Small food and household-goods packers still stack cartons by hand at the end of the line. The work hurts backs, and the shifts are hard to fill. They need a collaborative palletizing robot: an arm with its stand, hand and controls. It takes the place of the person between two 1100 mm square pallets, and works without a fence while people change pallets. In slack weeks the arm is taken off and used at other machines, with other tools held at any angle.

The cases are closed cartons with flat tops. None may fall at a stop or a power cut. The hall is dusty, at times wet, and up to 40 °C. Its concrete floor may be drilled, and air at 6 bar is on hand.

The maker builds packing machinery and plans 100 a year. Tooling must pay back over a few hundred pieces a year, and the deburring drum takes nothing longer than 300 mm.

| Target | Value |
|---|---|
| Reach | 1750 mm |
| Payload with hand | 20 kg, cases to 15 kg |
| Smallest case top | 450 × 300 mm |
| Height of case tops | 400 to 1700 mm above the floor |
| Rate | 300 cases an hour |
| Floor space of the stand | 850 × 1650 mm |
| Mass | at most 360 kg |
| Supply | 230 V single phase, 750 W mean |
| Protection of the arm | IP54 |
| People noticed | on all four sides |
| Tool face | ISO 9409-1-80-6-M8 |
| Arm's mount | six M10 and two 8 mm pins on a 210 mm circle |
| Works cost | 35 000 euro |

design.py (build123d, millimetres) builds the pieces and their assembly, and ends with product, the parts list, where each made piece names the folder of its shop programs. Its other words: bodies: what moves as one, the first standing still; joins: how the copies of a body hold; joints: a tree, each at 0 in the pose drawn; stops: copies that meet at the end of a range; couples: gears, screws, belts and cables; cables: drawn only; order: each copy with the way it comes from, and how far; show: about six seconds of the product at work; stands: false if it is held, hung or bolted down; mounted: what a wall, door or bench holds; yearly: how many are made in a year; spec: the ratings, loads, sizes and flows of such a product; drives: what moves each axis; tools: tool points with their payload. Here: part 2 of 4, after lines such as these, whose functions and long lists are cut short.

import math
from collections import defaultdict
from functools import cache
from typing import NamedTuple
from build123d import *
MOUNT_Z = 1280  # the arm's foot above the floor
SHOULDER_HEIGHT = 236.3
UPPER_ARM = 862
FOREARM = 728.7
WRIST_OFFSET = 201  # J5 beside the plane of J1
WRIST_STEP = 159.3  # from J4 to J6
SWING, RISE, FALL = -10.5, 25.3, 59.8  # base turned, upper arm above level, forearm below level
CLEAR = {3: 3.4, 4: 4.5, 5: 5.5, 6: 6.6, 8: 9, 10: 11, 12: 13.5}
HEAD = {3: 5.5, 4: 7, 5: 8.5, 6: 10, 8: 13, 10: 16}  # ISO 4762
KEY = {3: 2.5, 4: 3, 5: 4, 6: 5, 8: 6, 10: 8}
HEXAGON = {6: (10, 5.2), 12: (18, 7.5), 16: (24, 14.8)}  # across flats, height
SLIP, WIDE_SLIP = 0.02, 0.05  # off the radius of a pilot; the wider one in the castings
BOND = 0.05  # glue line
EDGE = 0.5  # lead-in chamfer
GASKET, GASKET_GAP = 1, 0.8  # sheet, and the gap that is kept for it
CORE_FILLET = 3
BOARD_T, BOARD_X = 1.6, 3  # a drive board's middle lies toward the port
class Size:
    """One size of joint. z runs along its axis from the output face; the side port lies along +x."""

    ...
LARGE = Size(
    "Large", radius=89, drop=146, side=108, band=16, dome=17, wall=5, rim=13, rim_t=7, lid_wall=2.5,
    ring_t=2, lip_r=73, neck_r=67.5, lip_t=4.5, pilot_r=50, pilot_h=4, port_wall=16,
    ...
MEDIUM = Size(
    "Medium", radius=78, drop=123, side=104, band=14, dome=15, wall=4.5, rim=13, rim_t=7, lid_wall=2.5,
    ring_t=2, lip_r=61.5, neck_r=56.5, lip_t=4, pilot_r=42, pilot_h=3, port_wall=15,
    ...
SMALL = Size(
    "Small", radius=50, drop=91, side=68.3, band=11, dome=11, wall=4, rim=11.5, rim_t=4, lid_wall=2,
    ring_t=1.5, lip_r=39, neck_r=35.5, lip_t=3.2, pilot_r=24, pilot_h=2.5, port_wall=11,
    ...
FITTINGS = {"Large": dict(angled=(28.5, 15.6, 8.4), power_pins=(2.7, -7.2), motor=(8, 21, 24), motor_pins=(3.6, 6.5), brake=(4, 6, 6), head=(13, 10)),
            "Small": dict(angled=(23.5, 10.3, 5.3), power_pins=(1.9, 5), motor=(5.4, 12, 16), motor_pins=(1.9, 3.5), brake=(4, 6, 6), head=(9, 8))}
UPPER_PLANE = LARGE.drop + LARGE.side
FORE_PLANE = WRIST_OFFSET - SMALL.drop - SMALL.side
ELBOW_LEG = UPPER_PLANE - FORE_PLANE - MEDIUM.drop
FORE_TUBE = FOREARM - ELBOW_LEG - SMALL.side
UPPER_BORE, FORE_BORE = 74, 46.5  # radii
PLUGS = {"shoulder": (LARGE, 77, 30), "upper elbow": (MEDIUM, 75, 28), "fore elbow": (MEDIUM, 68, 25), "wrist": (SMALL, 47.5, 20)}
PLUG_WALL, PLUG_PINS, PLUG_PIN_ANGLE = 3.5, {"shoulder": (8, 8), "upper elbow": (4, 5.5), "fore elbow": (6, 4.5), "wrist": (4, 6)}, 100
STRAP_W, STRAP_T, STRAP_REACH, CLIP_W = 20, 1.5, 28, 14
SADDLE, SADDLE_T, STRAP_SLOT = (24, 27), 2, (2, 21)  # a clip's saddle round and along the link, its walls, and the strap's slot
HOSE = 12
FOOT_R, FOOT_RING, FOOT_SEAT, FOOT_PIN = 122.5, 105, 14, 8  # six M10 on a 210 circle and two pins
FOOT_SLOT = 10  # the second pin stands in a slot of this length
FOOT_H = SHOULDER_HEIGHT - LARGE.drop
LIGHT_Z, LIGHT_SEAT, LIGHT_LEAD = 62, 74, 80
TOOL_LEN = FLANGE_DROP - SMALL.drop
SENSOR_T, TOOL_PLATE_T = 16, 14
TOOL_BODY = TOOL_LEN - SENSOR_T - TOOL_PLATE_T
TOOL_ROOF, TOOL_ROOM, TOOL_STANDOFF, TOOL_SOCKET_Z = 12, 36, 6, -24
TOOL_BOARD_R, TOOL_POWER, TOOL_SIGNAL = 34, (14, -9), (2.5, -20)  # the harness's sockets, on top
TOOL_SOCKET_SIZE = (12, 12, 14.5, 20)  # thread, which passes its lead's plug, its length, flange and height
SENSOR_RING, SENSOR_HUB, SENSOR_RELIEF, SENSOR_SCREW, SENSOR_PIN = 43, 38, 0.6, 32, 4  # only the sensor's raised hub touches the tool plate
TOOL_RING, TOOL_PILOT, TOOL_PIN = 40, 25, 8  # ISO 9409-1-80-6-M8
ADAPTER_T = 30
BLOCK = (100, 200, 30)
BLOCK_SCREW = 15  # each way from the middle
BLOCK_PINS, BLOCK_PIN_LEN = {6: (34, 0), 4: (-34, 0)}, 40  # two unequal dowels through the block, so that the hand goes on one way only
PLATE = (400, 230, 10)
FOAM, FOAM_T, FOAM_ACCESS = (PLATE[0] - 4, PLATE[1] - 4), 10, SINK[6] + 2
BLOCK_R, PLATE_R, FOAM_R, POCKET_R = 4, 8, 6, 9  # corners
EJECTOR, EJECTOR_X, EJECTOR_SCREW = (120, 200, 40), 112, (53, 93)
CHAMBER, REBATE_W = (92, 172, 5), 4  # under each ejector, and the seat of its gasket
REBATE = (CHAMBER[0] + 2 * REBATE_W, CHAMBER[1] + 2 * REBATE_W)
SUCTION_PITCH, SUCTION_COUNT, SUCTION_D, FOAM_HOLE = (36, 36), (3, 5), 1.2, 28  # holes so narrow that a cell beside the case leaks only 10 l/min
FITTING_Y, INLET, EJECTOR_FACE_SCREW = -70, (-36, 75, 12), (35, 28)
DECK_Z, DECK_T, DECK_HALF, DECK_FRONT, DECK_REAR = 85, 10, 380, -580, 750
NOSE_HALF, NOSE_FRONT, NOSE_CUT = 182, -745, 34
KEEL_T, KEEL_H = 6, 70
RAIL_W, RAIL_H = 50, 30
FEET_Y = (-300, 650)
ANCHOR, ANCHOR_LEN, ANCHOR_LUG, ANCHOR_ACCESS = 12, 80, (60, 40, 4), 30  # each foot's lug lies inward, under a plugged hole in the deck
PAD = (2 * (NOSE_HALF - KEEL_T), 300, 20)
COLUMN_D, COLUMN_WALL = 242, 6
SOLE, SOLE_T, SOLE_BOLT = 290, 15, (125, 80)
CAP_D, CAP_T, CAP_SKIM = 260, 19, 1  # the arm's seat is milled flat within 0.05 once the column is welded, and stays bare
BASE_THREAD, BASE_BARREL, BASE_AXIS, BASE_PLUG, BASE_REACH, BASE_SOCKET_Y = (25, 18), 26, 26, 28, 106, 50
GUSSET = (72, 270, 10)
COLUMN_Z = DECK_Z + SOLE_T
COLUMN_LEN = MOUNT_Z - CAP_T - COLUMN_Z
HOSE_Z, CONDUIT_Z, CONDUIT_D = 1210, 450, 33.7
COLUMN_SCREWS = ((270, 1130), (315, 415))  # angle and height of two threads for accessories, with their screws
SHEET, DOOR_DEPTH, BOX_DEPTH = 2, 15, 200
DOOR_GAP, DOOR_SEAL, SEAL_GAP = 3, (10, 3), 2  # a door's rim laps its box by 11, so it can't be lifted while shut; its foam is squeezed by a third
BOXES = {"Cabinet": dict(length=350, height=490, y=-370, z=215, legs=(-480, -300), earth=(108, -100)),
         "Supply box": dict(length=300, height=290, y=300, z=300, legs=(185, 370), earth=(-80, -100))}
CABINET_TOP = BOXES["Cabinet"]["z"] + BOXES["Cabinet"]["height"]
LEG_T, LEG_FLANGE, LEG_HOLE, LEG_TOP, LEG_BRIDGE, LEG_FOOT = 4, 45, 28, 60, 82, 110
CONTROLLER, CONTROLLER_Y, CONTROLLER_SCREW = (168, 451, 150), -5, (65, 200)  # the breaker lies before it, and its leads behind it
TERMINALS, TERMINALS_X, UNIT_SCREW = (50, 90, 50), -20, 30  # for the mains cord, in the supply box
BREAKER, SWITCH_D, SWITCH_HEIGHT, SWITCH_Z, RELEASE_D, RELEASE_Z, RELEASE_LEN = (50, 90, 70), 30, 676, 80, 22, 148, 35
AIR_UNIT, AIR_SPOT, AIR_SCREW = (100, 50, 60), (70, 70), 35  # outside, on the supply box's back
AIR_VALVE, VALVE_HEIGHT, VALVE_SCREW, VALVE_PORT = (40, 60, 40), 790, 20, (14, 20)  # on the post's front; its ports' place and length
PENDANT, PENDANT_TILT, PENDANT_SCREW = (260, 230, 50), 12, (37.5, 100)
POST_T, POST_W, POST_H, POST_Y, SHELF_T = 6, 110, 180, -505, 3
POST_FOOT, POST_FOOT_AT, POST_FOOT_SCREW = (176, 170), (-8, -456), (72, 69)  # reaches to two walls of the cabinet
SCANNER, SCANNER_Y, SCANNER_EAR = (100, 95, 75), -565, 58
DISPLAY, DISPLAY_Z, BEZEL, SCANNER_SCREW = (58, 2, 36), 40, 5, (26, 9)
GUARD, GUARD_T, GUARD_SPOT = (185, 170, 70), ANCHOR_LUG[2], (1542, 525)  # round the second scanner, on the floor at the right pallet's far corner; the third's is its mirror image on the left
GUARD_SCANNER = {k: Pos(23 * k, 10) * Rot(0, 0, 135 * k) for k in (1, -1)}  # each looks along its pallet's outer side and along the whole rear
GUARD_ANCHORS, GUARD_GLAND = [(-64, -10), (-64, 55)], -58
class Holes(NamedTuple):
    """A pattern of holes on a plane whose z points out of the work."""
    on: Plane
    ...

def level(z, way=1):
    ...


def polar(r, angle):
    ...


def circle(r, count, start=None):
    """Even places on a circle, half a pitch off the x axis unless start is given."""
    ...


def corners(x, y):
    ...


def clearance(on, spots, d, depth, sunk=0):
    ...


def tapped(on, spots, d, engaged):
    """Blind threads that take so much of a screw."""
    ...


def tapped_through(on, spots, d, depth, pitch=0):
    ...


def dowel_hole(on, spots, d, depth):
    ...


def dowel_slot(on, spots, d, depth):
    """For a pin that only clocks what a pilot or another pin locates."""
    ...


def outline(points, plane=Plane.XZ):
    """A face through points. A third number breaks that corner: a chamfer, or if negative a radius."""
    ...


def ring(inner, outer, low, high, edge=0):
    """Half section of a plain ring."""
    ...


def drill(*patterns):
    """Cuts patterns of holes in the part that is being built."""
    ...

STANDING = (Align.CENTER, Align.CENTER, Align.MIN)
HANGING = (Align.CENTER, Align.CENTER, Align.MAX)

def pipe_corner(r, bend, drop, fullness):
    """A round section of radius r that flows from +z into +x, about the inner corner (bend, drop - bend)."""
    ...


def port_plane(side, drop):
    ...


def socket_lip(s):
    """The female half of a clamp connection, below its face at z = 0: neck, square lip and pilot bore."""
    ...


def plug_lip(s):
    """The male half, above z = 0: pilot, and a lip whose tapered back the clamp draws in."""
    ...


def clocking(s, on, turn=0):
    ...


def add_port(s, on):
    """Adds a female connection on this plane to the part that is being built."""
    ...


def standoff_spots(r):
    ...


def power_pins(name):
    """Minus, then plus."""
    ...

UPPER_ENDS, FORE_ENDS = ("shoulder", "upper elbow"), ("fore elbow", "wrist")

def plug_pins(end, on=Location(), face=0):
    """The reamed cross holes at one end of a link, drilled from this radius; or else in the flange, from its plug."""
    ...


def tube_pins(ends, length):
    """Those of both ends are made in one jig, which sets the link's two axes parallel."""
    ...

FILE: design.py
def fore_tube_section():
    (_, near, near_len), (_, far, far_len) = PLUGS["fore elbow"], PLUGS["wrist"]
    start, end = MEDIUM.gap, FORE_TUBE - SMALL.gap
    return outline([(near, start, EDGE), (MEDIUM.radius, start, EDGE), (MEDIUM.radius, 14, -30), (59, 125, -900), (52.5, 300, -5000), (SMALL.radius, end, EDGE),
                    (far, end, EDGE), (far, end - far_len), (FORE_BORE, end - far_len), (FORE_BORE, 270), (55.5, 125), (near - 1, start + near_len + 15), (near - 1, start + near_len), (near, start + near_len)])


@cache
def make_fore_tube():
    with BuildPart() as tube:
        revolve(fore_tube_section(), Axis.Z)
        drill(*tube_pins(FORE_ENDS, FORE_TUBE))
    return tube.part


def tube_flange_section(name):
    s, r, length = PLUGS[name]
    bore, floor, end = s.pilot_r - 4, s.port_wall - 1, s.gap + length
    return outline([(bore, -s.pilot_h, EDGE), *plug_lip(s), (s.neck_r, s.gap), (r - BOND, s.gap), (r - BOND, end, 0.3), (r - PLUG_WALL, end), (r - PLUG_WALL, floor, -3), (bore, floor, EDGE)])


@cache
def make_tube_flange(name):
    with BuildPart() as flange:
        revolve(tube_flange_section(name), Axis.Z)
        drill(clocking(PLUGS[name][0], level(0, -1)), *plug_pins(name))
    return flange.part


ELBOW_BEND, ELBOW_FULLNESS = ELBOW_LEG - MEDIUM.gap, 0.9
ELBOW_ENDS = (level(0, -1), port_plane(ELBOW_LEG, ELBOW_LEG))


@cache
def elbow_room():
    s = MEDIUM
    with BuildPart() as room:
        add(pipe_corner(s.radius - s.wall, ELBOW_BEND, ELBOW_LEG, ELBOW_FULLNESS))
        for end in ELBOW_ENDS:
            split(bisect_by=end.offset(-s.port_wall), keep=Keep.BOTTOM)
        fillet(room.faces().filter_by(GeomType.PLANE).edges(), CORE_FILLET)
    return room.part


def elbow_holes():
    return [clocking(MEDIUM, ELBOW_ENDS[0], 180), clocking(MEDIUM, ELBOW_ENDS[1])]


@cache
def make_elbow():
    with BuildPart() as elbow:
        add(pipe_corner(MEDIUM.radius, ELBOW_BEND, ELBOW_LEG, ELBOW_FULLNESS))
        add(elbow_room(), mode=Mode.SUBTRACT)
        for end in ELBOW_ENDS:
            add_port(MEDIUM, end)
        drill(*elbow_holes())
    return elbow.part


def strap_line(s, out):
    """What a strap's face encloses, this far out from its inside: it is drawn over the floor of the clip's slot, and down onto the link."""
    low, high = s.radius + out, s.radius + SADDLE_T + out
    edge = math.degrees(math.asin(SADDLE[0] / 2 / (s.radius + SADDLE_T)))
    slope = edge + math.degrees(math.acos(s.radius / (s.radius + SADDLE_T)))
    with BuildSketch() as sketch:
        with BuildLine():
            ThreePointArc(polar(high, -edge), (high, 0), polar(high, edge))
            Line(polar(high, edge), polar(low, slope))
            ThreePointArc(polar(low, slope), (-low, 0), polar(low, -slope))
            Line(polar(low, -slope), polar(high, -edge))
        make_face()
    return sketch.sketch


@cache
def make_strap(s):
    with BuildPart() as strap:
        with BuildSketch():
            add(strap_line(s, STRAP_T))
            add(strap_line(s, 0), mode=Mode.SUBTRACT)
        extrude(amount=STRAP_W / 2, both=True)
    return strap.part


@cache
def make_hose_clip(s):
    """A saddle that the strap runs through, with the post and eye that the hose slides in."""
    floor, eye = s.radius + SADDLE_T, s.radius + STRAP_REACH
    roof = floor + STRAP_SLOT[0] + SADDLE_T
    with BuildPart() as clip:
        with BuildSketch():
            Circle(roof)
            Circle(s.radius, mode=Mode.SUBTRACT)
            Rectangle(eye, SADDLE[0], align=(Align.MIN, Align.CENTER), mode=Mode.INTERSECT)
        extrude(amount=SADDLE[1] / 2, both=True)
        revolve(ring(floor, floor + STRAP_SLOT[0], -STRAP_SLOT[1] / 2, STRAP_SLOT[1] / 2), Axis.Z, mode=Mode.SUBTRACT)
        with BuildSketch():
            add(outline([(roof - 1, -8), (roof + 3, -4, -4), (eye, -4), (eye, 4), (roof + 3, 4, -4), (roof - 1, 8)], Plane.XY))
            with Locations((eye, 0)):
                Circle(HOSE / 2 + 5)
                Circle(HOSE / 2 + 1.5, mode=Mode.SUBTRACT)
        extrude(amount=CLIP_W / 2, both=True)
    return clip.part


def foot_section():
    s = LARGE
    lip = [(r, z + FOOT_H, *rest) for r, z, *rest in socket_lip(s)]
    return outline([(88, 0, 1), (FOOT_R, 0, 1), (FOOT_R, 20, -25), (s.radius + 1.5, LIGHT_Z, EDGE), (LIGHT_SEAT, LIGHT_Z), (LIGHT_SEAT, FOOT_H - s.gap, EDGE), *lip,
                    (s.pilot_r, FOOT_H - s.port_wall, EDGE), (64, FOOT_H - s.port_wall, -3), (64, 52), (88, 28)])


def foot_holes():
    return dict(bolts=clearance(level(LIGHT_Z), circle(FOOT_RING, 6), 10, LIGHT_Z, LIGHT_Z - FOOT_SEAT),
                dowel=clocking(LARGE, level(FOOT_H)),
                lead=Holes(level(LIGHT_Z), [(-LIGHT_LEAD, 0)], 5, LIGHT_Z / 2, through=True),
                pin=dowel_hole(level(0, -1), [(FOOT_RING, 0)], FOOT_PIN, FOOT_PIN))


@cache
def make_foot():
    with BuildPart() as foot:
        revolve(foot_section(), Axis.Z)
        drill(*foot_holes().values())
        with BuildSketch():
            with Locations((-FOOT_RING, 0)):
                SlotOverall(FOOT_SLOT, FOOT_PIN)
        extrude(amount=FOOT_PIN + 1, mode=Mode.SUBTRACT)
    return foot.part


def light_ring_section():
    r, top = LARGE.radius, FOOT_H - LARGE.gap
    return outline([(r - 4, LIGHT_Z), (r, LIGHT_Z), (r, top, EDGE), (LIGHT_SEAT + BOND, top), (LIGHT_SEAT + BOND, top - 4, EDGE), (r - 4, top - 4)])


@cache
def make_light_ring():
    with BuildPart() as light_ring:
        revolve(light_ring_section(), Axis.Z)
    return light_ring.part


@cache
def make_led_ring():
    with BuildPart() as led_ring:
        revolve(ring(LIGHT_SEAT + BOND, LIGHT_LEAD + 3, LIGHT_Z, LIGHT_Z + 3), Axis.Z)
    return led_ring.part


# ================================================================ tool flange, with z = 0 at the output of J6
TOOL_SOCKET = Plane((0, SMALL.radius, TOOL_SOCKET_Z), x_dir=(1, 0, 0), z_dir=(0, 1, 0))


def tool_body_section():
    s = SMALL
    return outline([(TOOL_ROOM, -TOOL_BODY, EDGE), (s.radius, -TOOL_BODY, EDGE), (s.radius, -s.gap, EDGE), *socket_lip(s), (s.pilot_r, -TOOL_ROOF, EDGE), (TOOL_ROOM, -TOOL_ROOF)])


def tool_body_holes():
    return dict(dowel=clocking(SMALL, level(0)),
                board=tapped_through(level(-TOOL_ROOF, -1), standoff_spots(SMALL.dowel_r), 3, TOOL_ROOF),
                sensor=tapped(level(-TOOL_BODY, -1), circle(SENSOR_RING, 6, 0), 4, 8),
                pin=dowel_slot(level(-TOOL_BODY, -1), [polar(SENSOR_RING, 30)], SENSOR_PIN, SENSOR_PIN),
                socket=Holes(TOOL_SOCKET, [(0, 0)], TOOL_SOCKET_SIZE[0], SMALL.radius - TOOL_ROOM + 1, tap=SMALL.radius - TOOL_ROOM + 1, sink=(15, 1), through=True, pitch=1))


@cache
def make_tool_body():
    with BuildPart() as body:
        revolve(tool_body_section(), Axis.Z)
        drill(*tool_body_holes().values())
    return body.part


@cache
def make_tool_board():
    with BuildPart() as board:
        with BuildSketch():
            Circle(TOOL_BOARD_R)
            with Locations(*standoff_spots(SMALL.dowel_r)):
                Circle(1.6, mode=Mode.SUBTRACT)
            with Locations(TOOL_POWER), Locations(*power_pins("Small")):
                Circle(FITTINGS["Small"]["power_pins"][0] / 2, mode=Mode.SUBTRACT)
        extrude(amount=BOARD_T)
    return board.part


def tool_plate_spots():
    return [polar(SENSOR_SCREW, a) for a in (60, 120, 240, 300)]


def sensor_holes():
    face = level(-TOOL_BODY - SENSOR_T, -1)
    return dict(body=clearance(face, circle(SENSOR_RING, 6, 0), 4, SENSOR_T, SENSOR_T - 8), plate=tapped(face, tool_plate_spots(), 6, 8.5),
                rim_pin=dowel_hole(level(-TOOL_BODY), [polar(SENSOR_RING, -30)], SENSOR_PIN, SENSOR_PIN), hub_pin=dowel_hole(face, [(-SENSOR_SCREW, 0)], SENSOR_PIN, SENSOR_PIN))


@cache
def make_force_sensor():
    top, face = -TOOL_BODY, -TOOL_BODY - SENSOR_T
    with BuildPart() as sensor:
        revolve(outline([(0, face - 2), (15 - SLIP, face - 2, EDGE), (15 - SLIP, face), (SENSOR_HUB, face), (SENSOR_HUB, face + SENSOR_RELIEF),
                         (SMALL.radius, face + SENSOR_RELIEF, EDGE), (SMALL.radius, top, EDGE), (TOOL_ROOM - SLIP, top), (TOOL_ROOM - SLIP, top + 2, EDGE), (TOOL_ROOM - 3, top + 2), (TOOL_ROOM - 3, top), (0, top)]), Axis.Z)
        drill(*sensor_holes().values())
    return sensor.part


def tool_plate_section():
    face, top = -TOOL_LEN, TOOL_PLATE_T - TOOL_LEN
    return outline([(TOOL_PILOT, face, EDGE), (SMALL.radius, face, 1), (SMALL.radius, top, EDGE), (15, top, EDGE), (15, face + 6), (TOOL_PILOT, face + 6)])


def tool_plate_holes():
    face = level(-TOOL_LEN, -1)
    return dict(tool=tapped_through(face, circle(TOOL_RING, 6), 8, TOOL_PLATE_T), pin=dowel_hole(face, [(TOOL_RING, 0)], TOOL_PIN, TOOL_PIN),
                sensor=clearance(face, tool_plate_spots(), 6, TOOL_PLATE_T, 6.5),
                hub=dowel_slot(level(TOOL_PLATE_T - TOOL_LEN), [(-SENSOR_SCREW, 0)], SENSOR_PIN, SENSOR_PIN))


@cache
def make_tool_plate():
    with BuildPart() as plate:
        revolve(tool_plate_section(), Axis.Z)
        drill(*tool_plate_holes().values())
    return plate.part


@cache
def make_panel_socket(d, thread, body, height):
    """A round socket with its plug on: thread below z = 0, flange and plug above."""
    with BuildPart() as socket:
        revolve(outline([(0, -thread), (d / 2, -thread, EDGE), (d / 2, 0), (body / 2, 0), (body / 2, 3), (d / 2, 3), (d / 2, height, 1), (0, height)]), Axis.Z)
    return socket.part


# ================================================================ hand, with z = 0 at the tool face
PLATE_TOP = -ADAPTER_T - BLOCK[2]


def hand_pins(on):
    return [seat(on, [spot], d, (BLOCK_PIN_LEN - BLOCK[2]) / 2) for seat, (d, spot) in zip((dowel_hole, dowel_slot), BLOCK_PINS.items())]


def block_pins():
    return [Holes(level(0, -1), [spot], d, BLOCK[2], ream=True, through=True) for d, spot in BLOCK_PINS.items()]


def adapter_section():
    return outline([(12, -ADAPTER_T, EDGE), (SMALL.radius, -ADAPTER_T, EDGE), (SMALL.radius, 0, EDGE), (TOOL_PILOT - SLIP, 0), (TOOL_PILOT - SLIP, 5, EDGE), (12, 5, EDGE)])


def adapter_holes():
    under = level(-ADAPTER_T, -1)
    return dict(tool=clearance(under, circle(TOOL_RING, 6), 8, ADAPTER_T, 17), block=tapped(under, corners(BLOCK_SCREW, BLOCK_SCREW), 6, 11.5),
                pin=dowel_slot(level(0), [(TOOL_RING, 0)], TOOL_PIN, TOOL_PIN))


@cache
def make_adapter():
    with BuildPart() as adapter:
        revolve(adapter_section(), Axis.Z)
        drill(*adapter_holes().values(), *hand_pins(level(-ADAPTER_T, -1)))
    return adapter.part


BLOCK_POCKET, BLOCK_POCKET_Y = (88, 68, 25), 60


def block_holes():
    return clearance(level(0, -1), corners(BLOCK_SCREW, BLOCK_SCREW), 6, BLOCK[2])


@cache
def make_hand_block():
    with BuildPart() as block:
        with BuildSketch():
            RectangleRounded(*BLOCK[:2], BLOCK_R)
        extrude(amount=BLOCK[2])
        with BuildSketch():
            with Locations((0, BLOCK_POCKET_Y), (0, -BLOCK_POCKET_Y)):
                RectangleRounded(*BLOCK_POCKET[:2], POCKET_R)
        extrude(amount=BLOCK_POCKET[2], mode=Mode.SUBTRACT)
        drill(block_holes(), *block_pins())
    return block.part


def suction_spots():
    (dx, dy), (nx, ny) = SUCTION_PITCH, SUCTION_COUNT
    return [(side * EJECTOR_X + (i - (nx - 1) / 2) * dx, (j - (ny - 1) / 2) * dy) for side in (1, -1) for i in range(nx) for j in range(ny)]


def hand_plate_holes():
    return dict(ejectors=tapped_through(level(0), [(side * EJECTOR_X + x, y) for side in (1, -1) for x, y in corners(*EJECTOR_SCREW)], 5, PLATE[2]),
                suction=Holes(level(-CHAMBER[2]), suction_spots(), SUCTION_D, PLATE[2] - CHAMBER[2], through=True),
                block=clearance(level(-PLATE[2], -1), corners(BLOCK_SCREW, BLOCK_SCREW), 6, PLATE[2], 6.5))


@cache
def make_hand_plate():
    with BuildPart() as plate:
        with BuildSketch():
            RectangleRounded(*PLATE[:2], PLATE_R)
        extrude(amount=-PLATE[2])
        with BuildSketch():
            with Locations((EJECTOR_X, 0), (-EJECTOR_X, 0)):
                RectangleRounded(*CHAMBER[:2], POCKET_R)
        extrude(amount=-CHAMBER[2], mode=Mode.SUBTRACT)
        with BuildSketch():
            with Locations((EJECTOR_X, 0), (-EJECTOR_X, 0)):
                RectangleRounded(*REBATE, POCKET_R + REBATE_W)
        extrude(amount=-GASKET_GAP, mode=Mode.SUBTRACT)
        drill(*hand_plate_holes().values(), *hand_pins(level(0)))
    return plate.part


@cache
def make_foam_pad():
    with BuildPart() as pad:
        with BuildSketch():
            RectangleRounded(*FOAM, FOAM_R)
            with Locations(*suction_spots()):
                Circle(FOAM_HOLE / 2, mode=Mode.SUBTRACT)
            with Locations(*corners(BLOCK_SCREW, BLOCK_SCREW)):
                Circle(FOAM_ACCESS / 2, mode=Mode.SUBTRACT)
        extrude(amount=FOAM_T)
    return pad.part


@cache
def make_ejector_gasket():
    with BuildPart() as gasket:
        with BuildSketch():
            RectangleRounded(REBATE[0] - 0.6, REBATE[1] - 0.6, POCKET_R + REBATE_W)
            RectangleRounded(*CHAMBER[:2], POCKET_R, mode=Mode.SUBTRACT)
        extrude(amount=GASKET)
    return gasket.part


def ejector_holes():
    return clearance(level(EJECTOR[2]), corners(*EJECTOR_SCREW), 5, EJECTOR[2], 24)


@cache
def make_ejector():
    """Ejector, valves, vacuum switch and silencer under one cover; two push-in fittings on top, the intake below.
    Its supply valve is open without power: it sucks until the tool board energises it, so a stop or a power cut keeps the case."""
    x, y, z = EJECTOR
    with BuildPart() as ejector:
        with BuildSketch():
            RectangleRounded(x, y, 6)
        extrude(amount=z)
        chamfer(ejector.edges().group_by(Axis.Z)[-1], 1.5)
        with Locations((0, FITTING_Y, z)):
            Cylinder(6, 8, align=STANDING)
        with Locations((*INLET[:2], z)):
            Cylinder(8, INLET[2], align=STANDING)
        with Locations(Plane((INLET[0], INLET[1] + 5, z + INLET[2]), z_dir=(0, 1, 0))):
            Cylinder(9.5, 30)
        with Locations(*[Plane((k * EJECTOR_FACE_SCREW[0], -y / 2, EJECTOR_FACE_SCREW[1]), z_dir=(0, -1, 0)) for k in (1, -1)]):
            Cylinder(3.5, 1.5, align=STANDING)
        Cylinder(20, 6, align=STANDING, mode=Mode.SUBTRACT)
        with Locations(*[(0, 12 * k, z) for k in range(-3, 4)]):
            Box(60, 4, 2, align=HANGING, mode=Mode.SUBTRACT)
        drill(ejector_holes())
    return ejector.part


# ================================================================ base and column
def sole_bolts():
    return corners(*SOLE_BOLT) + corners(*SOLE_BOLT[::-1])


def nose_line(inset=0):
    """The nose's right half, from the deck's front edge forward."""
    cut, r = NOSE_CUT - inset * (2 - math.sqrt(2)), inset - 2.5 * KEEL_T
    half, front = NOSE_HALF - inset, NOSE_FRONT + inset
    return [(half, DECK_FRONT), (half, front + cut, r), (half - cut, front, r)]


def mirrored(points):
    return points + [(-x, *rest) for x, *rest in reversed(points)]


def anchor_spots():
    return [(k * (DECK_HALF - RAIL_W / 2 - ANCHOR_LUG[0]), y) for k in (1, -1) for y in FEET_Y]


def deck_holes():
    legs = [(side * LEG_FOOT, y + LEG_HOLE) for box in BOXES.values() for y in box["legs"] for side in (1, -1)]
    return dict(column=clearance(level(0), sole_bolts(), 12, DECK_T), legs=tapped_through(level(0), legs, 8, DECK_T),
                access=Holes(level(0), anchor_spots(), ANCHOR_ACCESS, DECK_T, through=True),
                scanner=tapped_through(level(0), [(SCANNER_EAR, SCANNER_Y), (-SCANNER_EAR, SCANNER_Y)], 5, DECK_T))


def deck_outline():
    return outline(mirrored([(DECK_HALF, DECK_REAR, -5), (DECK_HALF, DECK_FRONT, -5), *nose_line()]), Plane.XY)


@cache
def make_deck():
    with BuildPart() as deck:
        extrude(deck_outline(), DECK_T, dir=(0, 0, -1))
        drill(*deck_holes().values())
    return deck.part


@cache
def make_nose_skirt():
    with BuildPart() as skirt:
        extrude(outline(mirrored(nose_line()) + mirrored(nose_line(KEEL_T))[::-1], Plane.XY), KEEL_H, dir=(0, 0, -1))
    return skirt.part


KEEL_SIDE, KEEL_END = DECK_REAR - DECK_FRONT, 2 * (NOSE_HALF - KEEL_T)


@cache
def make_keel(length):
    with BuildPart() as keel:
        Box(length, KEEL_T, KEEL_H)
    return keel.part


def rail_holes():
    return tapped_through(level(RAIL_H / 2), [(y - (DECK_FRONT + DECK_REAR) / 2, 0) for y in FEET_Y], 16, RAIL_H)


@cache
def make_rail():
    with BuildPart() as rail:
        Box(KEEL_SIDE, RAIL_W, RAIL_H)
        drill(rail_holes())
    return rail.part


def pad_holes():
    return tapped_through(level(0), sole_bolts(), 12, PAD[2])


@cache
def make_column_pad():
    with BuildPart() as pad:
        Box(*PAD, align=HANGING)
        drill(pad_holes())
    return pad.part


FOOT_STEM = DECK_Z - DECK_T - 4

@cache
def make_levelling_foot():
    """The stem turns in the sole, whose lug lies along x."""
    reach, width, t = ANCHOR_LUG
    with BuildPart() as foot:
        revolve(outline([(0, 0), (25, 0), (25, 8), (14, 16), (8, 16), (8, FOOT_STEM, 1), (0, FOOT_STEM)]), Axis.Z)
        with BuildSketch(level(16)):
            RegularPolygon(9.5, 6, major_radius=False)
        extrude(amount=8)
        with BuildSketch():
            SlotCenterPoint((reach / 2, 0), (reach, 0), width)
        extrude(amount=t)
        drill(clearance(level(t), [(reach, 0)], ANCHOR, t))
    return foot.part


@cache
def make_anchor():
    with BuildPart() as anchor:
        revolve(outline([(0, -ANCHOR_LUG[2]), (ANCHOR / 2, -ANCHOR_LUG[2]), (ANCHOR / 2, 0), (ANCHOR, 0), (ANCHOR, 2), (0, 2)]), Axis.Z)
        with BuildSketch(level(2)):
            RegularPolygon(HEXAGON[ANCHOR][0] / 2, 6, major_radius=False)
        extrude(amount=HEXAGON[ANCHOR][1])
    return anchor.part


@cache
def make_deck_plug():
    r = ANCHOR_ACCESS / 2
    with BuildPart() as plug:
        revolve(outline([(0, -1), (r - 2, -1), (r - 2, -8), (1.02 * r, -8, 1), (1.02 * r, 0), (r + 2, 0), (r + 2, 1, 0.5), (0, 1)]), Axis.Z)
    return plug.part


AIR_Z = BOXES["Supply box"]["z"] + BOXES["Supply box"]["height"] / 2 + AIR_SPOT[1]
AIR_GLAND = (225, VALVE_HEIGHT + VALVE_PORT[0])  # angle and height


def column_wall(angle, z):
    return Plane((*polar(COLUMN_D / 2, angle), z - COLUMN_Z), x_dir=(0, 0, 1), z_dir=(*polar(1, angle), 0))


def column_holes():
    return dict(glands=[tapped_through(column_wall(*spot), [(0, 0)], 20, COLUMN_WALL + 2, 1.5) for spot in ((270, HOSE_Z), AIR_GLAND)],
                screws=[tapped_through(column_wall(*spot), [(0, 0)], 6, COLUMN_WALL + 0.5) for spot in COLUMN_SCREWS],
                conduits=[Holes(column_wall(angle, CONDUIT_Z), [(0, 0)], 34, COLUMN_WALL + 3, through=True) for angle in (90, 270)])


@cache
def make_column():
    with BuildPart() as column:
        revolve(ring(COLUMN_D / 2 - COLUMN_WALL, COLUMN_D / 2, 0, COLUMN_LEN), Axis.Z)
        for patterns in column_holes().values():
            drill(*patterns)
    return column.part


@cache
def make_sole_plate():
    with BuildPart() as sole:
        with BuildSketch():
            RectangleRounded(SOLE, SOLE, 10)
            Circle(COLUMN_D / 2 - 25, mode=Mode.SUBTRACT)
            with Locations(*sole_bolts()):
                Circle(CLEAR[12] / 2, mode=Mode.SUBTRACT)
        extrude(amount=SOLE_T)
    return sole.part


def cap_holes():
    return dict(bolts=tapped_through(level(0), circle(FOOT_RING, 6), 10, CAP_T), pins=dowel_hole(level(0), circle(FOOT_RING, 2, 0), FOOT_PIN, FOOT_PIN),
                socket=tapped_through(level(0), [(0, BASE_SOCKET_Y)], BASE_THREAD[0], CAP_T, 1.5))


@cache
def make_cap_plate():
    with BuildPart() as cap:
        Cylinder(CAP_D / 2, CAP_T, align=HANGING)
        drill(*cap_holes().values())
    return cap.part


@cache
def make_base_socket():
    """With the arm's plug on it. Its elbow swivels on the thread, and lies toward -y."""
    (d, length), r = BASE_THREAD, BASE_BARREL / 2
    with BuildPart() as socket:
        revolve(outline([(0, -length), (d / 2, -length, EDGE), (d / 2, 0), (r + 1, 0), (r + 1, BASE_AXIS + r + 1, -6), (0, BASE_AXIS + r + 1)]), Axis.Z)
        with BuildSketch():
            RegularPolygon(r + 2, 6, major_radius=False)
        extrude(amount=4)
        barrel = [(0, 0), (r, 0), (r, -30), (BASE_PLUG / 2, -30), (BASE_PLUG / 2, 20 - BASE_REACH, 1), (r - 2, 20 - BASE_REACH), (r - 2, -BASE_REACH, 2), (0, -BASE_REACH)]
        revolve(outline(barrel, level(BASE_AXIS)), Axis((0, 0, BASE_AXIS), (0, 1, 0)))
    return socket.part


@cache
def make_gusset():
    reach, height, t = GUSSET
    with BuildPart() as gusset:
        extrude(outline([(0, 0, 8), (reach, 0), (reach, 12), (10, height), (0, height)], Plane.XY), t, dir=(0, 0, 1))
    return gusset.part


CONDUIT_WALL, CONDUIT_LEN, GROMMET_D = 3.2, 90, 40


@cache
def make_conduit():
    with BuildPart() as conduit:
        revolve(ring(CONDUIT_D / 2 - CONDUIT_WALL, CONDUIT_D / 2, 0, CONDUIT_LEN), Axis.Z)
    return conduit.part


@cache
def make_conduit_bush():
    """Covers the edge of a conduit's end, at z = 0."""
    seat = CONDUIT_D / 2 - CONDUIT_WALL
    with BuildPart() as bush:
        revolve(outline([(seat - 1, -8), (1.03 * seat, -8, 0.3), (1.03 * seat, 0), (CONDUIT_D / 2, 0), (CONDUIT_D / 2, 2.5, -1), (seat - 1, 2.5, -1.5)]), Axis.Z)
    return bush.part


@cache
def make_conduit_grommet():
    """Seals a conduit in a box's wall, whose outer face is z = 0."""
    bore, seat = 0.98 * CONDUIT_D / 2, 1.02 * GROMMET_D / 2
    with BuildPart() as grommet:
        revolve(outline([(bore, -3.5, 0.5), (seat, -3.5, 1), (seat, 0), (seat + 3, 0), (seat + 3, 3, -1.5), (bore, 3, 1)]), Axis.Z)
    return grommet.part


@cache
def make_gland(d, bore):
    """A cable gland: thread below z = 0, hexagon and cap nut above."""
    with BuildPart() as gland:
        revolve(outline([(bore / 2, -8), (d / 2, -8), (d / 2, 5), (0.65 * d, 5), (0.65 * d, d + 6, -3), (bore / 2, d + 6)]), Axis.Z)
        with BuildSketch():
            RegularPolygon(0.6 * d, 6, major_radius=False)
            Circle(bore / 2, mode=Mode.SUBTRACT)
        extrude(amount=3.5)
    return gland.part


@cache
def make_gland_nut(d):
    with BuildPart() as nut:
        with BuildSketch():
            RegularPolygon(0.6 * d, 6, major_radius=False)
            Circle(d / 2, mode=Mode.SUBTRACT)
        extrude(amount=4)
    return nut.part


# ================================================================ boxes, pendant and scanner
# A box lies on its back: x along the base, y upward, z toward its door.
TRAY_DEPTH, DOOR_LAP = BOX_DEPTH - SHEET - SEAL_GAP, DOOR_GAP + SHEET
CORNER_GAP = 0.15  # in thicknesses; the corners are welded shut before coating
LATCH_X, LATCH_Y, LATCH_SCREW, LATCH_T = 35, 40, 22, 10
LATCH_BARREL, LATCH_SHAFT, LATCH_GRIP, CAM, CAM_SQUARE = 8, 6, 20, (28, 18, 3), 8
KEEPER, CAM_RAMP = (16, 60, 4), (6, 1.5)  # the ramp rises by more than the seal is squeezed
HINGE_OUT, HINGE_H, HINGE_PIN, HINGE_INSET, DOOR_SWING = 5, 25, 2.5, 55, 120
GLAND_D, SUPPLY_GLAND_Z, SCANNER_GLAND_X = 16, 40, 40
FLOOR_GLAND, LEFT_GLAND, ROOF_GLAND = (148, 100), (148, 40), (130, 150)  # the cabinet's three open into the 94 of room behind the controller


def channel(width, depth, t):
    """A U of sheet, bent at an inside radius of one thickness."""
    half = [(width / 2 - t, t, -t), (width / 2 - t, depth), (width / 2, depth), (width / 2, 0, -2 * t)]
    return mirrored(half)


def add_tray(length, height, depth, t=SHEET):
    """Adds a tray with four walls to the part that is being built; the end walls reach round the corners."""
    bend, relief = 2 * t, 3 * t
    extrude(outline(channel(length, depth, t), Plane.XZ), height / 2 - bend, both=True)
    extrude(outline(channel(height, depth, t), Plane.YZ), length / 2 - bend, both=True)
    with Locations(*[(side * (length - t) / 2, 0, relief) for side in (1, -1)]):
        Box(t, height, depth - relief, align=STANDING)
    with Locations(*[(0, side * (height - t) / 2, relief) for side in (1, -1)]):
        Box(length - 2 * t * (1 + CORNER_GAP), t, depth - relief, align=STANDING)


def box_holes(name):
    box = BOXES[name]
    length, height, middle = box["length"], box["height"], BOX_DEPTH / 2
    side = 1 if box["y"] < 0 else -1  # the wall that faces the column
    floor = Plane((0, -height / 2, 0), x_dir=(1, 0, 0), z_dir=(0, -1, 0))
    roof = Plane((0, height / 2, 0), x_dir=(-1, 0, 0), z_dir=(0, 1, 0))
    wall = Plane((side * length / 2, 0, 0), x_dir=(0, side, 0), z_dir=(side, 0, 0))
    plain = lambda on, spots, d: Holes(on, spots, d, SHEET, through=True)
    holes = dict(legs=clearance(floor, [(y + LEG_HOLE - box["y"], middle + k * LEG_TOP) for y in box["legs"] for k in (1, -1)], 6, SHEET),
                 conduit=plain(wall, [(side * (CONDUIT_Z - box["z"] - height / 2), middle)], GROMMET_D))
    if name == "Cabinet":
        front, up = Plane((-length / 2, 0, 0), x_dir=(0, -1, 0), z_dir=(-1, 0, 0)), box["z"] + height / 2 - SWITCH_HEIGHT
        holes["glands"] = plain(floor, [FLOOR_GLAND, LEFT_GLAND], GLAND_D + 0.2)
        holes["top gland"] = plain(roof, [(-ROOF_GLAND[0], ROOF_GLAND[1])], GLAND_D + 0.2)
        holes["switch"] = plain(front, [(up, SWITCH_Z)], SWITCH_D + 0.5)
        holes["breaker"] = clearance(front, [(up, SWITCH_Z + k * UNIT_SCREW) for k in (1, -1)], 6, SHEET)
        holes["release"] = plain(front, [(up, RELEASE_Z)], RELEASE_D + 0.3)
        holes["post"] = clearance(roof, [(box["y"] - POST_FOOT_AT[1] + y, middle + POST_FOOT_AT[0] + x) for x, y in corners(*POST_FOOT_SCREW)], 6, SHEET)
        holes["unit"] = clearance(level(0, -1), [(CONTROLLER_Y + x, y) for x, y in corners(*CONTROLLER_SCREW)], 6, SHEET)
    else:
        holes["glands"] = plain(floor, [(x, SUPPLY_GLAND_Z) for x in (TERMINALS_X, SCANNER_GLAND_X)], GLAND_D + 0.2)
        holes["unit"] = clearance(level(0, -1), [(TERMINALS_X, k * UNIT_SCREW) for k in (1, -1)], 6, SHEET)
        holes["air"] = clearance(level(SHEET), [(AIR_SPOT[0] + k * AIR_SCREW, AIR_SPOT[1]) for k in (1, -1)], 6, SHEET)
    return holes


@cache
def make_box(name):
    with BuildPart() as box:
        add_tray(BOXES[name]["length"], BOXES[name]["height"], TRAY_DEPTH)
        drill(*box_holes(name).values())
    return box.part


def latch_spot(name):
    """On the door, whose x runs away from its hinges."""
    return BOXES[name]["length"] / 2 - LATCH_X, LATCH_Y


def door_holes(name):
    x, y = latch_spot(name)
    return dict(screws=clearance(level(SHEET), [(x, y + k * LATCH_SCREW) for k in (1, -1)], 4, SHEET),
                barrel=Holes(level(SHEET), [(x, y)], 2 * LATCH_BARREL + 1, SHEET, through=True))


def door_size(name):
    return BOXES[name]["length"] + 2 * DOOR_LAP, BOXES[name]["height"] + 2 * DOOR_LAP, DOOR_DEPTH


@cache
def make_door(name):
    with BuildPart() as door:
        add_tray(*door_size(name))
        drill(*door_holes(name).values())
    return door.part


@cache
def make_door_seal(name):
    """Stuck on the door's inside, where the box's edge meets it."""
    (width, t), (length, height) = DOOR_SEAL, (size - 4 * SHEET for size in door_size(name)[:2])
    with BuildPart() as seal:
        with BuildSketch(level(SHEET)):
            Rectangle(length, height)
            Rectangle(length - 2 * width, height - 2 * width, mode=Mode.SUBTRACT)
        extrude(amount=t)
    return seal.part


# The latch's pieces have z = 0 on the door's outer face, and x toward the hinges.
def latch_holes():
    return tapped(level(0, -1), [(0, LATCH_SCREW), (0, -LATCH_SCREW)], 4, 8 - SHEET)


@cache
def make_latch_housing():
    with BuildPart() as housing:
        with BuildSketch():
            RectangleRounded(24, 68, 6)
        extrude(amount=LATCH_T)
        Cylinder(LATCH_BARREL, LATCH_GRIP - 0.1, align=HANGING)
        Hole(LATCH_SHAFT + 0.05)
        drill(latch_holes())
    return housing.part


def knob_hole():
    return tapped(level(0.2 - LATCH_GRIP - CAM[2], -1), [(0, 0)], 6, 12 - 0.2)


@cache
def make_latch_knob():
    with BuildPart() as knob:
        with BuildSketch(level(LATCH_T + 0.1)):
            SlotOverall(54, 14, rotation=90)
        extrude(amount=6)
        with BuildSketch(level(LATCH_T + 0.1)):
            Circle(LATCH_SHAFT)
        extrude(amount=-LATCH_T - LATCH_GRIP - 0.1)
        with BuildSketch(level(-LATCH_GRIP)):
            Rectangle(CAM_SQUARE - 0.1, CAM_SQUARE - 0.1)
        extrude(amount=0.2 - CAM[2])
        drill(knob_hole())
    return knob.part


@cache
def make_latch_cam():
    """The edge that leads as it shuts is ramped, and draws the door in."""
    (reach, width, t), (run, rise) = CAM, CAM_RAMP
    with BuildPart() as cam:
        with BuildSketch(level(-LATCH_GRIP)):
            with Locations(((width / 2 - reach) / 2, 0)):
                RectangleRounded(reach + width / 2, width, 6)
            Rectangle(CAM_SQUARE, CAM_SQUARE, mode=Mode.SUBTRACT)
        extrude(amount=-t)
        ramp = outline([(width / 2 - run, -LATCH_GRIP), (width / 2, -LATCH_GRIP), (width / 2, -LATCH_GRIP - rise)], Plane.YZ.offset(-reach))
        extrude(ramp, reach - width / 2, dir=(1, 0, 0), mode=Mode.SUBTRACT)
    return cam.part


@cache
def make_keeper():
    """A flat bar inside the box's rim; the cam runs in behind it."""
    with BuildPart() as keeper:
        Box(*KEEPER, align=(Align.MIN, Align.CENTER, Align.MAX))
    return keeper.part


# The halves of a lift-off hinge: its axis is z; the door's wall lies at x = -HINGE_OUT and toward -y, the box's DOOR_LAP further in.
@cache
def make_hinge_pin():
    """The box's half. The open door's wall lies on its wing."""
    (nx, ny), (dx, dy), wall = polar(HINGE_OUT, 180 + DOOR_SWING), polar(1, 270 + DOOR_SWING), -HINGE_OUT - DOOR_LAP
    with BuildPart() as hinge:
        with BuildSketch():
            Circle(HINGE_OUT - 0.5)
            add(outline([(wall, 1), (0, 0), (nx + 3 * dx, ny + 3 * dy), (nx + 11 * dx, ny + 11 * dy), (3, 14), (wall, 14)], Plane.XY))
        extrude(amount=-HINGE_H)
        revolve(outline([(0, 0), (HINGE_PIN, 0), (HINGE_PIN, HINGE_H - 8, EDGE), (0, HINGE_H - 8)]), Axis.Z)
    return hinge.part


@cache
def make_hinge_eye():
    with BuildPart() as hinge:
        with BuildSketch():
            Circle(HINGE_OUT - 0.5)
            add(outline([(-HINGE_OUT, -1), (-HINGE_OUT, -12), (3, -3), (0, 0)], Plane.XY))
        extrude(amount=HINGE_H)
        Cylinder(HINGE_PIN + 0.05, HINGE_H - 6, align=STANDING, mode=Mode.SUBTRACT)
    return hinge.part


EARTH_FLANGE, EARTH_LEN, LUG_T, LUG_REACH, LOCK_T, EARTH_WIRE, TIE_Z = 1.5, 10, 0.8, 20, 0.7, 3.5, 5


@cache
def make_earth_stud():
    with BuildPart() as earth_stud:
        revolve(outline([(0, 0), (6, 0), (6, EARTH_FLANGE), (3, EARTH_FLANGE), (3, EARTH_FLANGE + EARTH_LEN, EDGE), (0, EARTH_FLANGE + EARTH_LEN)]), Axis.Z)
    return earth_stud.part


@cache
def make_earth_lug():
    with BuildPart() as lug:
        with BuildSketch():
            Circle(5.5)
            Rectangle(LUG_REACH - 7, 4, align=(Align.MIN, Align.CENTER))
            Circle(3.2, mode=Mode.SUBTRACT)
        extrude(amount=LUG_T)
        with Locations((LUG_REACH - 4.5, 0, 2)):
            Cylinder(2.2, 9, rotation=(0, 90, 0))
    return lug.part


@cache
def make_lock_washer():
    with BuildPart() as washer:
        with BuildSketch():
            Circle(5.5)
            Circle(3.2, mode=Mode.SUBTRACT)
            with PolarLocations(5.5, 12):
                Rectangle(2, 0.6, mode=Mode.SUBTRACT)
        extrude(amount=LOCK_T)
    return washer.part


@cache
def make_cable_tie():
    """On its adhesive base; the wire runs along x."""
    with BuildPart() as tie:
        Box(19, 19, 2, align=STANDING)
        with BuildSketch(Plane.YZ):
            with Locations((0, TIE_Z)):
                Circle(3.5)
                Circle(EARTH_WIRE / 2, mode=Mode.SUBTRACT)
        extrude(amount=2, both=True)
    return tie.part


def leg_height(name):
    return BOXES[name]["z"] - DECK_Z


def leg_outline(name):
    """Two splayed legs under a bridge, seen along the base."""
    h, straight = leg_height(name), 3 * LEG_T
    return mirrored([(LEG_TOP - 25, h - 45, -10), (LEG_FOOT - 45, straight), (LEG_FOOT - 45, 0), (LEG_FOOT + 12, 0), (LEG_FOOT + 12, straight), (LEG_BRIDGE, h - straight), (LEG_BRIDGE, h)])


def leg_holes(name):
    return dict(top=clearance(level(leg_height(name) - LEG_T, -1), [(k * LEG_TOP, -LEG_HOLE) for k in (1, -1)], 6, LEG_T),
                feet=clearance(level(LEG_T), [(k * LEG_FOOT, LEG_HOLE) for k in (1, -1)], 8, LEG_T))


@cache
def make_leg(name):
    h = leg_height(name)
    with BuildPart() as leg:
        extrude(outline(channel(h, LEG_FLANGE, LEG_T), Plane((0, 0, h / 2), x_dir=(0, 0, 1), z_dir=(-1, 0, 0))), 2 * LEG_FOOT, both=True)
        extrude(outline(leg_outline(name)), LEG_FLANGE, dir=(0, 1, 0), mode=Mode.INTERSECT)
        drill(*leg_holes(name).values())
    return leg.part


def unit_holes(size):
    x, y = {AIR_UNIT: (AIR_SCREW, 0), AIR_VALVE: (0, VALVE_SCREW)}.get(size, (0, UNIT_SCREW))
    return tapped(level(0, -1), corners(*CONTROLLER_SCREW) if size == CONTROLLER else [(x, y), (-x, -y)], 6, 12 - SHEET)


@cache
def make_unit(size):
    """A bought unit that is screwed on by its back."""
    with BuildPart() as unit:
        Box(*size, align=STANDING)
        chamfer(unit.edges().group_by(Axis.Z)[-1], 3)
        drill(unit_holes(size))
    return unit.part


@cache
def make_switch_handle():
    """The breaker's rotary handle, which takes a padlock; its collar is sealed in the wall."""
    with BuildPart() as handle:
        Cylinder(SWITCH_D / 2, SHEET + 6, align=HANGING)
        with BuildSketch(level(-SHEET - 6)):
            SlotOverall(SWITCH_D - 2, 8)
        extrude(amount=-16)
        with Locations(Plane((6, 0, -SHEET - 15), z_dir=(0, 1, 0))):
            Cylinder(3, 8, mode=Mode.SUBTRACT)
    return handle.part


@cache
def make_release_button():
    """A key switch that springs back; z = 0 on the wall's outer face."""
    r = RELEASE_D / 2
    with BuildPart() as button:
        revolve(outline([(0, -RELEASE_LEN), (r - 1, -RELEASE_LEN, 1), (r - 1, -10), (r, -10), (r, 0), (r + 3.5, 0), (r + 3.5, 4, 1), (r - 2, 4), (r - 2, 12, 1), (0, 12)]), Axis.Z)
        with Locations((0, 0, 12)):
            Box(2, 9, 6, align=HANGING, mode=Mode.SUBTRACT)
    return button.part


@cache
def make_air_valve():
    """Shuts off and vents the arm's air. y is upward; both fittings point along -x, and the knob takes a padlock."""
    (x, _, z), (port, length) = AIR_VALVE, VALVE_PORT
    with BuildPart() as valve:
        add(make_unit(AIR_VALVE))
        with Locations(*[Plane((-x / 2, k * port, z / 2), z_dir=(-1, 0, 0)) for k in (1, -1)]):
            Cylinder(9.5, length, align=STANDING)
        with BuildSketch(level(z)):
            SlotOverall(x - 8, 10)
        extrude(amount=18)
        with Locations(Plane((8, 0, z + 10), z_dir=(0, 1, 0))):
            Cylinder(3, 10, mode=Mode.SUBTRACT)
    return valve.part


@cache
def make_air_unit():
    """Shut-off valve and filter-regulator side by side; y is upward, and the air runs along x."""
    x, y, z = AIR_UNIT
    with BuildPart() as unit:
        add(make_unit(AIR_UNIT))
        for place, way_out, r, length in ((x / 4, -1, 20, 85), (x / 4, 1, 16, 35), (-x / 4, 1, 14, 20)):  # bowl, regulator's knob, valve's knob
            with Locations(Plane((place, way_out * y / 2, z / 2), z_dir=(0, way_out, 0))):
                Cylinder(r, length, align=STANDING)
        with Locations((x / 4, 0, z)):
            Cylinder(18, 12, align=STANDING)
    return unit.part


# The post stands at y = 0, with z = 0 on the cabinet's roof; the shelf and pendant lie on its leaning top.
POST_LEAN, SHELF_RISE, SHELF_W, SHELF_R = 125, 10, PENDANT[0] + 30, 10
SHELF_LEDGE, SHELF_LIP, SHELF_BACK, SHELF_TONGUE = PENDANT[2] + 2 * SHELF_T + 2, 20, 125, 215  # the tongue backs the stop button
POST_FACE = Plane((0, 0, POST_H), x_dir=(1, 0, 0), z_dir=(0, -1, 0)).rotated((-PENDANT_TILT, 0, 0))
POST_FACE.origin = (0, 0, POST_H)


def post_foot_holes():
    return clearance(level(POST_T), corners(*POST_FOOT_SCREW), 6, POST_T)


@cache
def make_post_foot():
    with BuildPart() as post_foot:
        with BuildSketch():
            RectangleRounded(*POST_FOOT, SHELF_R)
        extrude(amount=POST_T)
        drill(post_foot_holes())
    return post_foot.part


def post_holes():
    x, y = PENDANT_SCREW
    return tapped_through(POST_FACE, [(k * x, y + SHELF_RISE) for k in (1, -1)], 5, POST_T)


def valve_holes():
    back = Plane((0, POST_T, VALVE_HEIGHT - CABINET_TOP), x_dir=(1, 0, 0), z_dir=(0, 1, 0))
    return clearance(back, [(0, k * VALVE_SCREW) for k in (1, -1)], 6, POST_T)


@cache
def make_pendant_post():
    t, (up, back) = POST_T, polar(1, PENDANT_TILT)
    top = (POST_LEAN * back, POST_H + POST_LEAN * up)
    with BuildPart() as post:
        extrude(outline([(0, t), (0, POST_H, -2 * t), top, (top[0] + t * up, top[1] - t * back),
                         (t, POST_H - t * math.tan(math.radians(PENDANT_TILT / 2)), -t), (t, t)], Plane.YZ), POST_W / 2, both=True)
        drill(post_holes(), valve_holes())
    return post.part


def shelf_holes():
    return clearance(level(SHELF_T), [(k * PENDANT_SCREW[0], PENDANT_SCREW[1]) for k in (1, -1)], 5, SHELF_T)


def shelf_outline(start):
    """Seen from the front. The pendant's lead passes beside the tongue."""
    half, tongue = SHELF_W / 2, POST_W / 2 + 5
    return outline(mirrored([(half, start), (half, SHELF_BACK, -SHELF_R), (tongue, SHELF_BACK, -SHELF_R), (tongue, SHELF_TONGUE, -SHELF_R)]), Plane.XY)


@cache
def make_pendant_shelf():
    t, ledge = SHELF_T, SHELF_LEDGE
    with BuildPart() as shelf:
        extrude(outline([(SHELF_TONGUE, 0), (0, 0, -2 * t), (0, ledge, -2 * t), (SHELF_LIP, ledge), (SHELF_LIP, ledge - t), (t, ledge - t, -t), (t, t, -t), (SHELF_TONGUE, t)], Plane.YZ),
                SHELF_W / 2, both=True)
        extrude(shelf_outline(0), ledge, dir=(0, 0, 1), mode=Mode.INTERSECT)
        drill(shelf_holes())
    return shelf.part


PENDANT_MIDDLE = SHELF_T + PENDANT[1] / 2
SCREEN, STOP_BUTTON = (215, 160, 1), (60, 92)


@cache
def make_pendant():
    """It stands in its shelf, and lifts out. Two slots in its back go over the shelf's screws and keep it from sliding sideways."""
    with BuildPart() as pendant:
        with BuildSketch():
            RectangleRounded(*PENDANT[:2], 24)
        extrude(amount=PENDANT[2])
        fillet(pendant.edges().filter_by(Plane.XY), 6)
        with Locations((0, -10, PENDANT[2])):
            Box(SCREEN[0] + 3, SCREEN[1] + 3, SCREEN[2], align=HANGING, mode=Mode.SUBTRACT)
        with BuildSketch():
            with Locations(*[(k * PENDANT_SCREW[0], -PENDANT_MIDDLE) for k in (1, -1)]):
                SlotCenterToCenter(2 * PENDANT_SCREW[1], HEAD[5] + 2, rotation=90)
        extrude(amount=6, mode=Mode.SUBTRACT)
    return pendant.part


@cache
def make_screen():
    with BuildPart() as screen:
        Box(*SCREEN, align=HANGING)
    return screen.part


@cache
def make_stop_button():
    with BuildPart() as button:
        revolve(outline([(0, 0), (9, 0), (9, 8), (15, 8), (15, 17, -5), (0, 17)]), Axis.Z)
    return button.part


SCANNER_PLUG = (40, 40)  # height and length of its M12 plug


def scanner_holes():
    return clearance(level(6), [(SCANNER_EAR, 0), (-SCANNER_EAR, 0)], 5, 6)


@cache
def make_scanner():
    x, y, z = SCANNER
    with BuildPart() as scanner:
        with BuildSketch():
            RectangleRounded(x, y, 20)
        extrude(amount=z)
        chamfer(scanner.edges().group_by(Axis.Z)[-1], 10)
        revolve(outline([(0, z), (33, z), (42, z + 40), (42, z + 48, 2), (0, z + 48)]), Axis.Z)
        with BuildSketch():
            SlotOverall(2 * SCANNER_EAR + 16, 24)
        extrude(amount=6)
        with Locations(Plane((0, y / 2, SCANNER_PLUG[0]), z_dir=(0, 1, 0))):
            Cylinder(7.5, SCANNER_PLUG[1], align=STANDING)
        with Locations((0, DISPLAY[1] / 2 - y / 2, DISPLAY_Z)):
            Box(DISPLAY[0] + 2 * BEZEL, DISPLAY[1] + 2, DISPLAY[2] + 2 * BEZEL)
        with Locations((0, -y / 2, DISPLAY_Z)):
            Box(DISPLAY[0], 2 * DISPLAY[1], DISPLAY[2], mode=Mode.SUBTRACT)
        with Locations(*[Plane((k * SCANNER_SCREW[0], -y / 2, SCANNER_SCREW[1]), z_dir=(0, -1, 0)) for k in (1, -1)]):
            Cylinder(3.5, 1.5, align=STANDING)
        drill(scanner_holes())
    return scanner.part


@cache
def make_scanner_display():
    with BuildPart() as display:
        with Locations((0, DISPLAY[1] / 2 - SCANNER[1] / 2, DISPLAY_Z)):
            Box(*DISPLAY)
    return display.part


def guard_holes(side):
    """side is 1 for the right guard and -1 for the left one, which is the same blank bent the other way."""
    wall = Plane((-side * GUARD[0] / 2, 0, 0), x_dir=(0, -side, 0), z_dir=(-side, 0, 0))
    return dict(anchors=clearance(level(GUARD_T), [(side * x, y) for x, y in GUARD_ANCHORS], ANCHOR, GUARD_T),
                gland=Holes(wall, [(-side * GUARD_GLAND, GUARD_T + SCANNER_PLUG[0])], GLAND_D + 0.2, GUARD_T, through=True),
                scanner=tapped_through(Plane(Pos(0, 0, GUARD_T) * GUARD_SCANNER[side]), scanner_holes().spots, 5, GUARD_T))


@cache
def make_scanner_guard(side):
    with BuildPart() as guard:
        add_tray(*GUARD, GUARD_T)
        drill(*guard_holes(side).values())
    return guard.part


# ================================================================ standard fasteners
@cache
def make_cap_screw(d, length):
    with BuildPart() as screw:
        revolve(outline([(0, -length), (d / 2, -length, min(0.12 * d, 0.6)), (d / 2, 0), (HEAD[d] / 2, 0), (HEAD[d] / 2, d, 0.1 * d), (0, d)]), Axis.Z)
        with BuildSketch(level(d)):
            RegularPolygon(KEY[d] / 2, 6, major_radius=False)
        extrude(amount=-0.55 * d, mode=Mode.SUBTRACT)
    return screw.part


@cache
def make_bolt(d, length):
    with BuildPart() as bolt:
        with BuildSketch():
            RegularPolygon(HEXAGON[d][0] / 2, 6, major_radius=False)
        extrude(amount=HEXAGON[d][1])
        Cylinder(d / 2, length, align=HANGING)
    return bolt.part


@cache
def make_nut(d):
    with BuildPart() as nut:
        with BuildSketch():
            RegularPolygon(HEXAGON[d][0] / 2, 6, major_radius=False)
            Circle(d / 2, mode=Mode.SUBTRACT)
        extrude(amount=HEXAGON[d][1])
    return nut.part


WASHER = (6.5, 12, 0, 2.5)  # ISO 7089 M12


@cache
def make_washer():
    with BuildPart() as washer:
        revolve(ring(*WASHER), Axis.Z)
    return washer.part


@cache
def make_dowel(d, length):
    with BuildPart() as dowel:
        revolve(outline([(0, 0), (d / 2, 0, 0.1 * d), (d / 2, length, 0.1 * d), (0, length)]), Axis.Z)
    return dowel.part


# ================================================================ where the copies stand, and how they go together
LINKS = ("stand", "shoulder", "upper arm", "forearm", "wrist 1", "wrist 2", "hand")
X, Y, Z = (1, 0, 0), (0, 1, 0), (0, 0, 1)
BACK_X, BACK_Y, DOWN = (-1, 0, 0), (0, -1, 0), (0, 0, -1)
FLIP = Rot(180, 0, 0)
places, bodies = defaultdict(list), {name: [] for name in LINKS}
fasteners, joins, joints, stops, couples, drives, cables, order = {}, [], [], [], [], [], [], []
EARTH = "#8fb52a rubber"


def frame(origin, z_dir, x_dir):
    return Plane(origin, x_dir=x_dir, z_dir=z_dir).location


def point(at, *p):
    return [round(v, 3) for v in (at * Pos(*p)).position]


def way(at, direction):
    return [round(v, 6) for v in ((at * Pos(*direction)).position - at.position).normalized()]


def put(piece, body, at):
    places[piece].append(at)
    bodies.setdefault(body, []).append(copy := f"{piece}-{len(places[piece])}")
    return copy


def step(copies, at, direction, travel):
    """One step of the order: these copies come from this direction of the frame."""
    return {"put": [copies] if isinstance(copies, str) else list(copies), "from": way(at, direction), "travel": round(travel, 1)}


def group(name, first, *steps):
    """What is built aside, beginning with one copy."""
    order.append({"group": name, "steps": [{"put": [first]}, *steps]})
    return "@" + name


def seats(at, holes):
    return [at * holes.on.location * Pos(*spot, -holes.sink[1]) for spot in holes.spots]


def screws(body, at, holes, d, length):
    """Cap screws in a pattern of holes, as a step of the order."""
    fasteners[name := f"Screw M{d}x{length}"] = {"bought": f"ISO4762 M{d}x{length}"}
    return step([put(name, body, seat) for seat in seats(at, holes)], at * holes.on.location, Z, length + holes.sink[1] + 2)


def nuts(body, at, holes, grip):
    return step([put("Nut M6", body, seat * Pos(0, 0, -grip) * FLIP) for seat in seats(at, holes)], at * holes.on.location, DOWN, 14)


def dowels(body, at, holes, owner, sunk=0, length=0):
    """Pins that are pressed into their owner: two diameters long and halfway in, unless length and sunk say otherwise."""
    length = length or 2 * holes.d
    fasteners[name := f"Dowel {holes.d}x{length}"] = {"bought": f"ISO2338 {holes.d}x{length}"}
    pins = [put(name, body, seat * Pos(0, 0, -(sunk or holes.d))) for seat in seats(at, holes)]
    joins.extend([pin, owner, "press"] for pin in pins)
    return step(pins, at * holes.on.location, Z, length + holes.d)


def along(body, at, *points):
    """Points of a cable, each (place, direction) in this frame."""
    return [[body, point(at, *p), way(at, d)] for p, d in points]


def backward(run):
    return [[body, p, [-v for v in d]] for body, p, d in reversed(run)]


def s_bend(a, b, direction):
    """Two like arcs from a to b, which both lie along the direction."""
    a, b, ahead = Vector(a), Vector(b), Vector(direction)
    chord = (b - a).normalized()
    return [(tuple(a), direction), (tuple((a + b) / 2), tuple(chord * 2 * chord.dot(ahead) - ahead)), (tuple(b), direction)]


def cable(d, *runs, finish="black rubber"):
    cables.append({"d": d, "finish": finish, "through": [p for run in runs for p in run]})


WORLD = Location()
TURNED = Pos(0, 0, MOUNT_Z) * Rot(0, 0, SWING)
SHOULDER = TURNED * Pos(0, 0, SHOULDER_HEIGHT) * Rot(0, -RISE, 0)
ELBOW = SHOULDER * Pos(UPPER_ARM, 0, 0) * Rot(0, RISE + FALL, 0)
WRIST = ELBOW * Pos(FOREARM, 0, 0) * Rot(0, -FALL, 0)
FOOT_AT = Pos(0, 0, MOUNT_Z)
TOOL_AT = WRIST * Pos(WRIST_STEP, -WRIST_OFFSET, -SMALL.drop) * Rot(0, 0, -SWING)
HAND_AT = TOOL_AT * Pos(0, 0, -TOOL_LEN)
ELBOW_AT = ELBOW * frame((0, -FORE_PLANE - ELBOW_LEG, 0), Y, X)


class Joint(NamedTuple):
    name: str
    size: Size
    at: Location  # of its housing
    body: str  # the link that carries the housing
    output: str  # the link that the output flange is clamped to
    zero: float  # its angle as drawn, from the controller's zero
    limit: float = 360

    @property
    def port(self):
        return self.at * port_plane(self.size.side, self.size.drop).location


# The ranges are the arm's own. On the stand, the controller's safety planes keep it off column, boxes and floor, and within the hose's reach
J1 = Joint("base", LARGE, TURNED * frame((0, 0, FOOT_H), Z, BACK_Y), "shoulder", "stand", SWING)
J2 = Joint("shoulder", LARGE, SHOULDER * frame((0, -LARGE.side, 0), BACK_Y, X), "upper arm", "shoulder", RISE)
J3 = Joint("elbow", MEDIUM, SHOULDER * frame((UPPER_ARM, MEDIUM.drop - UPPER_PLANE, 0), BACK_Y, BACK_X), "upper arm", "forearm", -RISE - FALL, limit=160)  # the joint alone turns 360 each way, but the links then meet
J4 = Joint("wrist 1", SMALL, ELBOW * frame((FOREARM, -FORE_PLANE - SMALL.drop, 0), Y, BACK_X), "forearm", "wrist 1", 90 - FALL)
J5 = Joint("wrist 2", SMALL, WRIST * frame((SMALL.drop, -WRIST_OFFSET, 0), BACK_X, Y), "wrist 1", "wrist 2", 90)
J6 = Joint("wrist 3", SMALL, WRIST * frame((WRIST_STEP, -WRIST_OFFSET, -SMALL.drop), Z, BACK_X), "wrist 2", "hand", -SWING)
AXES = (J1, J2, J3, J4, J5, J6)
ELBOW_IN = ELBOW_AT * ELBOW_ENDS[0].location * Rot(0, 0, 180)
ELBOW_OUT = ELBOW_AT * ELBOW_ENDS[1].location
OUTPUTS = dict(zip((j.name for j in AXES), (FOOT_AT * Pos(0, 0, FOOT_H), J1.port, ELBOW_IN, J5.port, J6.port, TOOL_AT)))
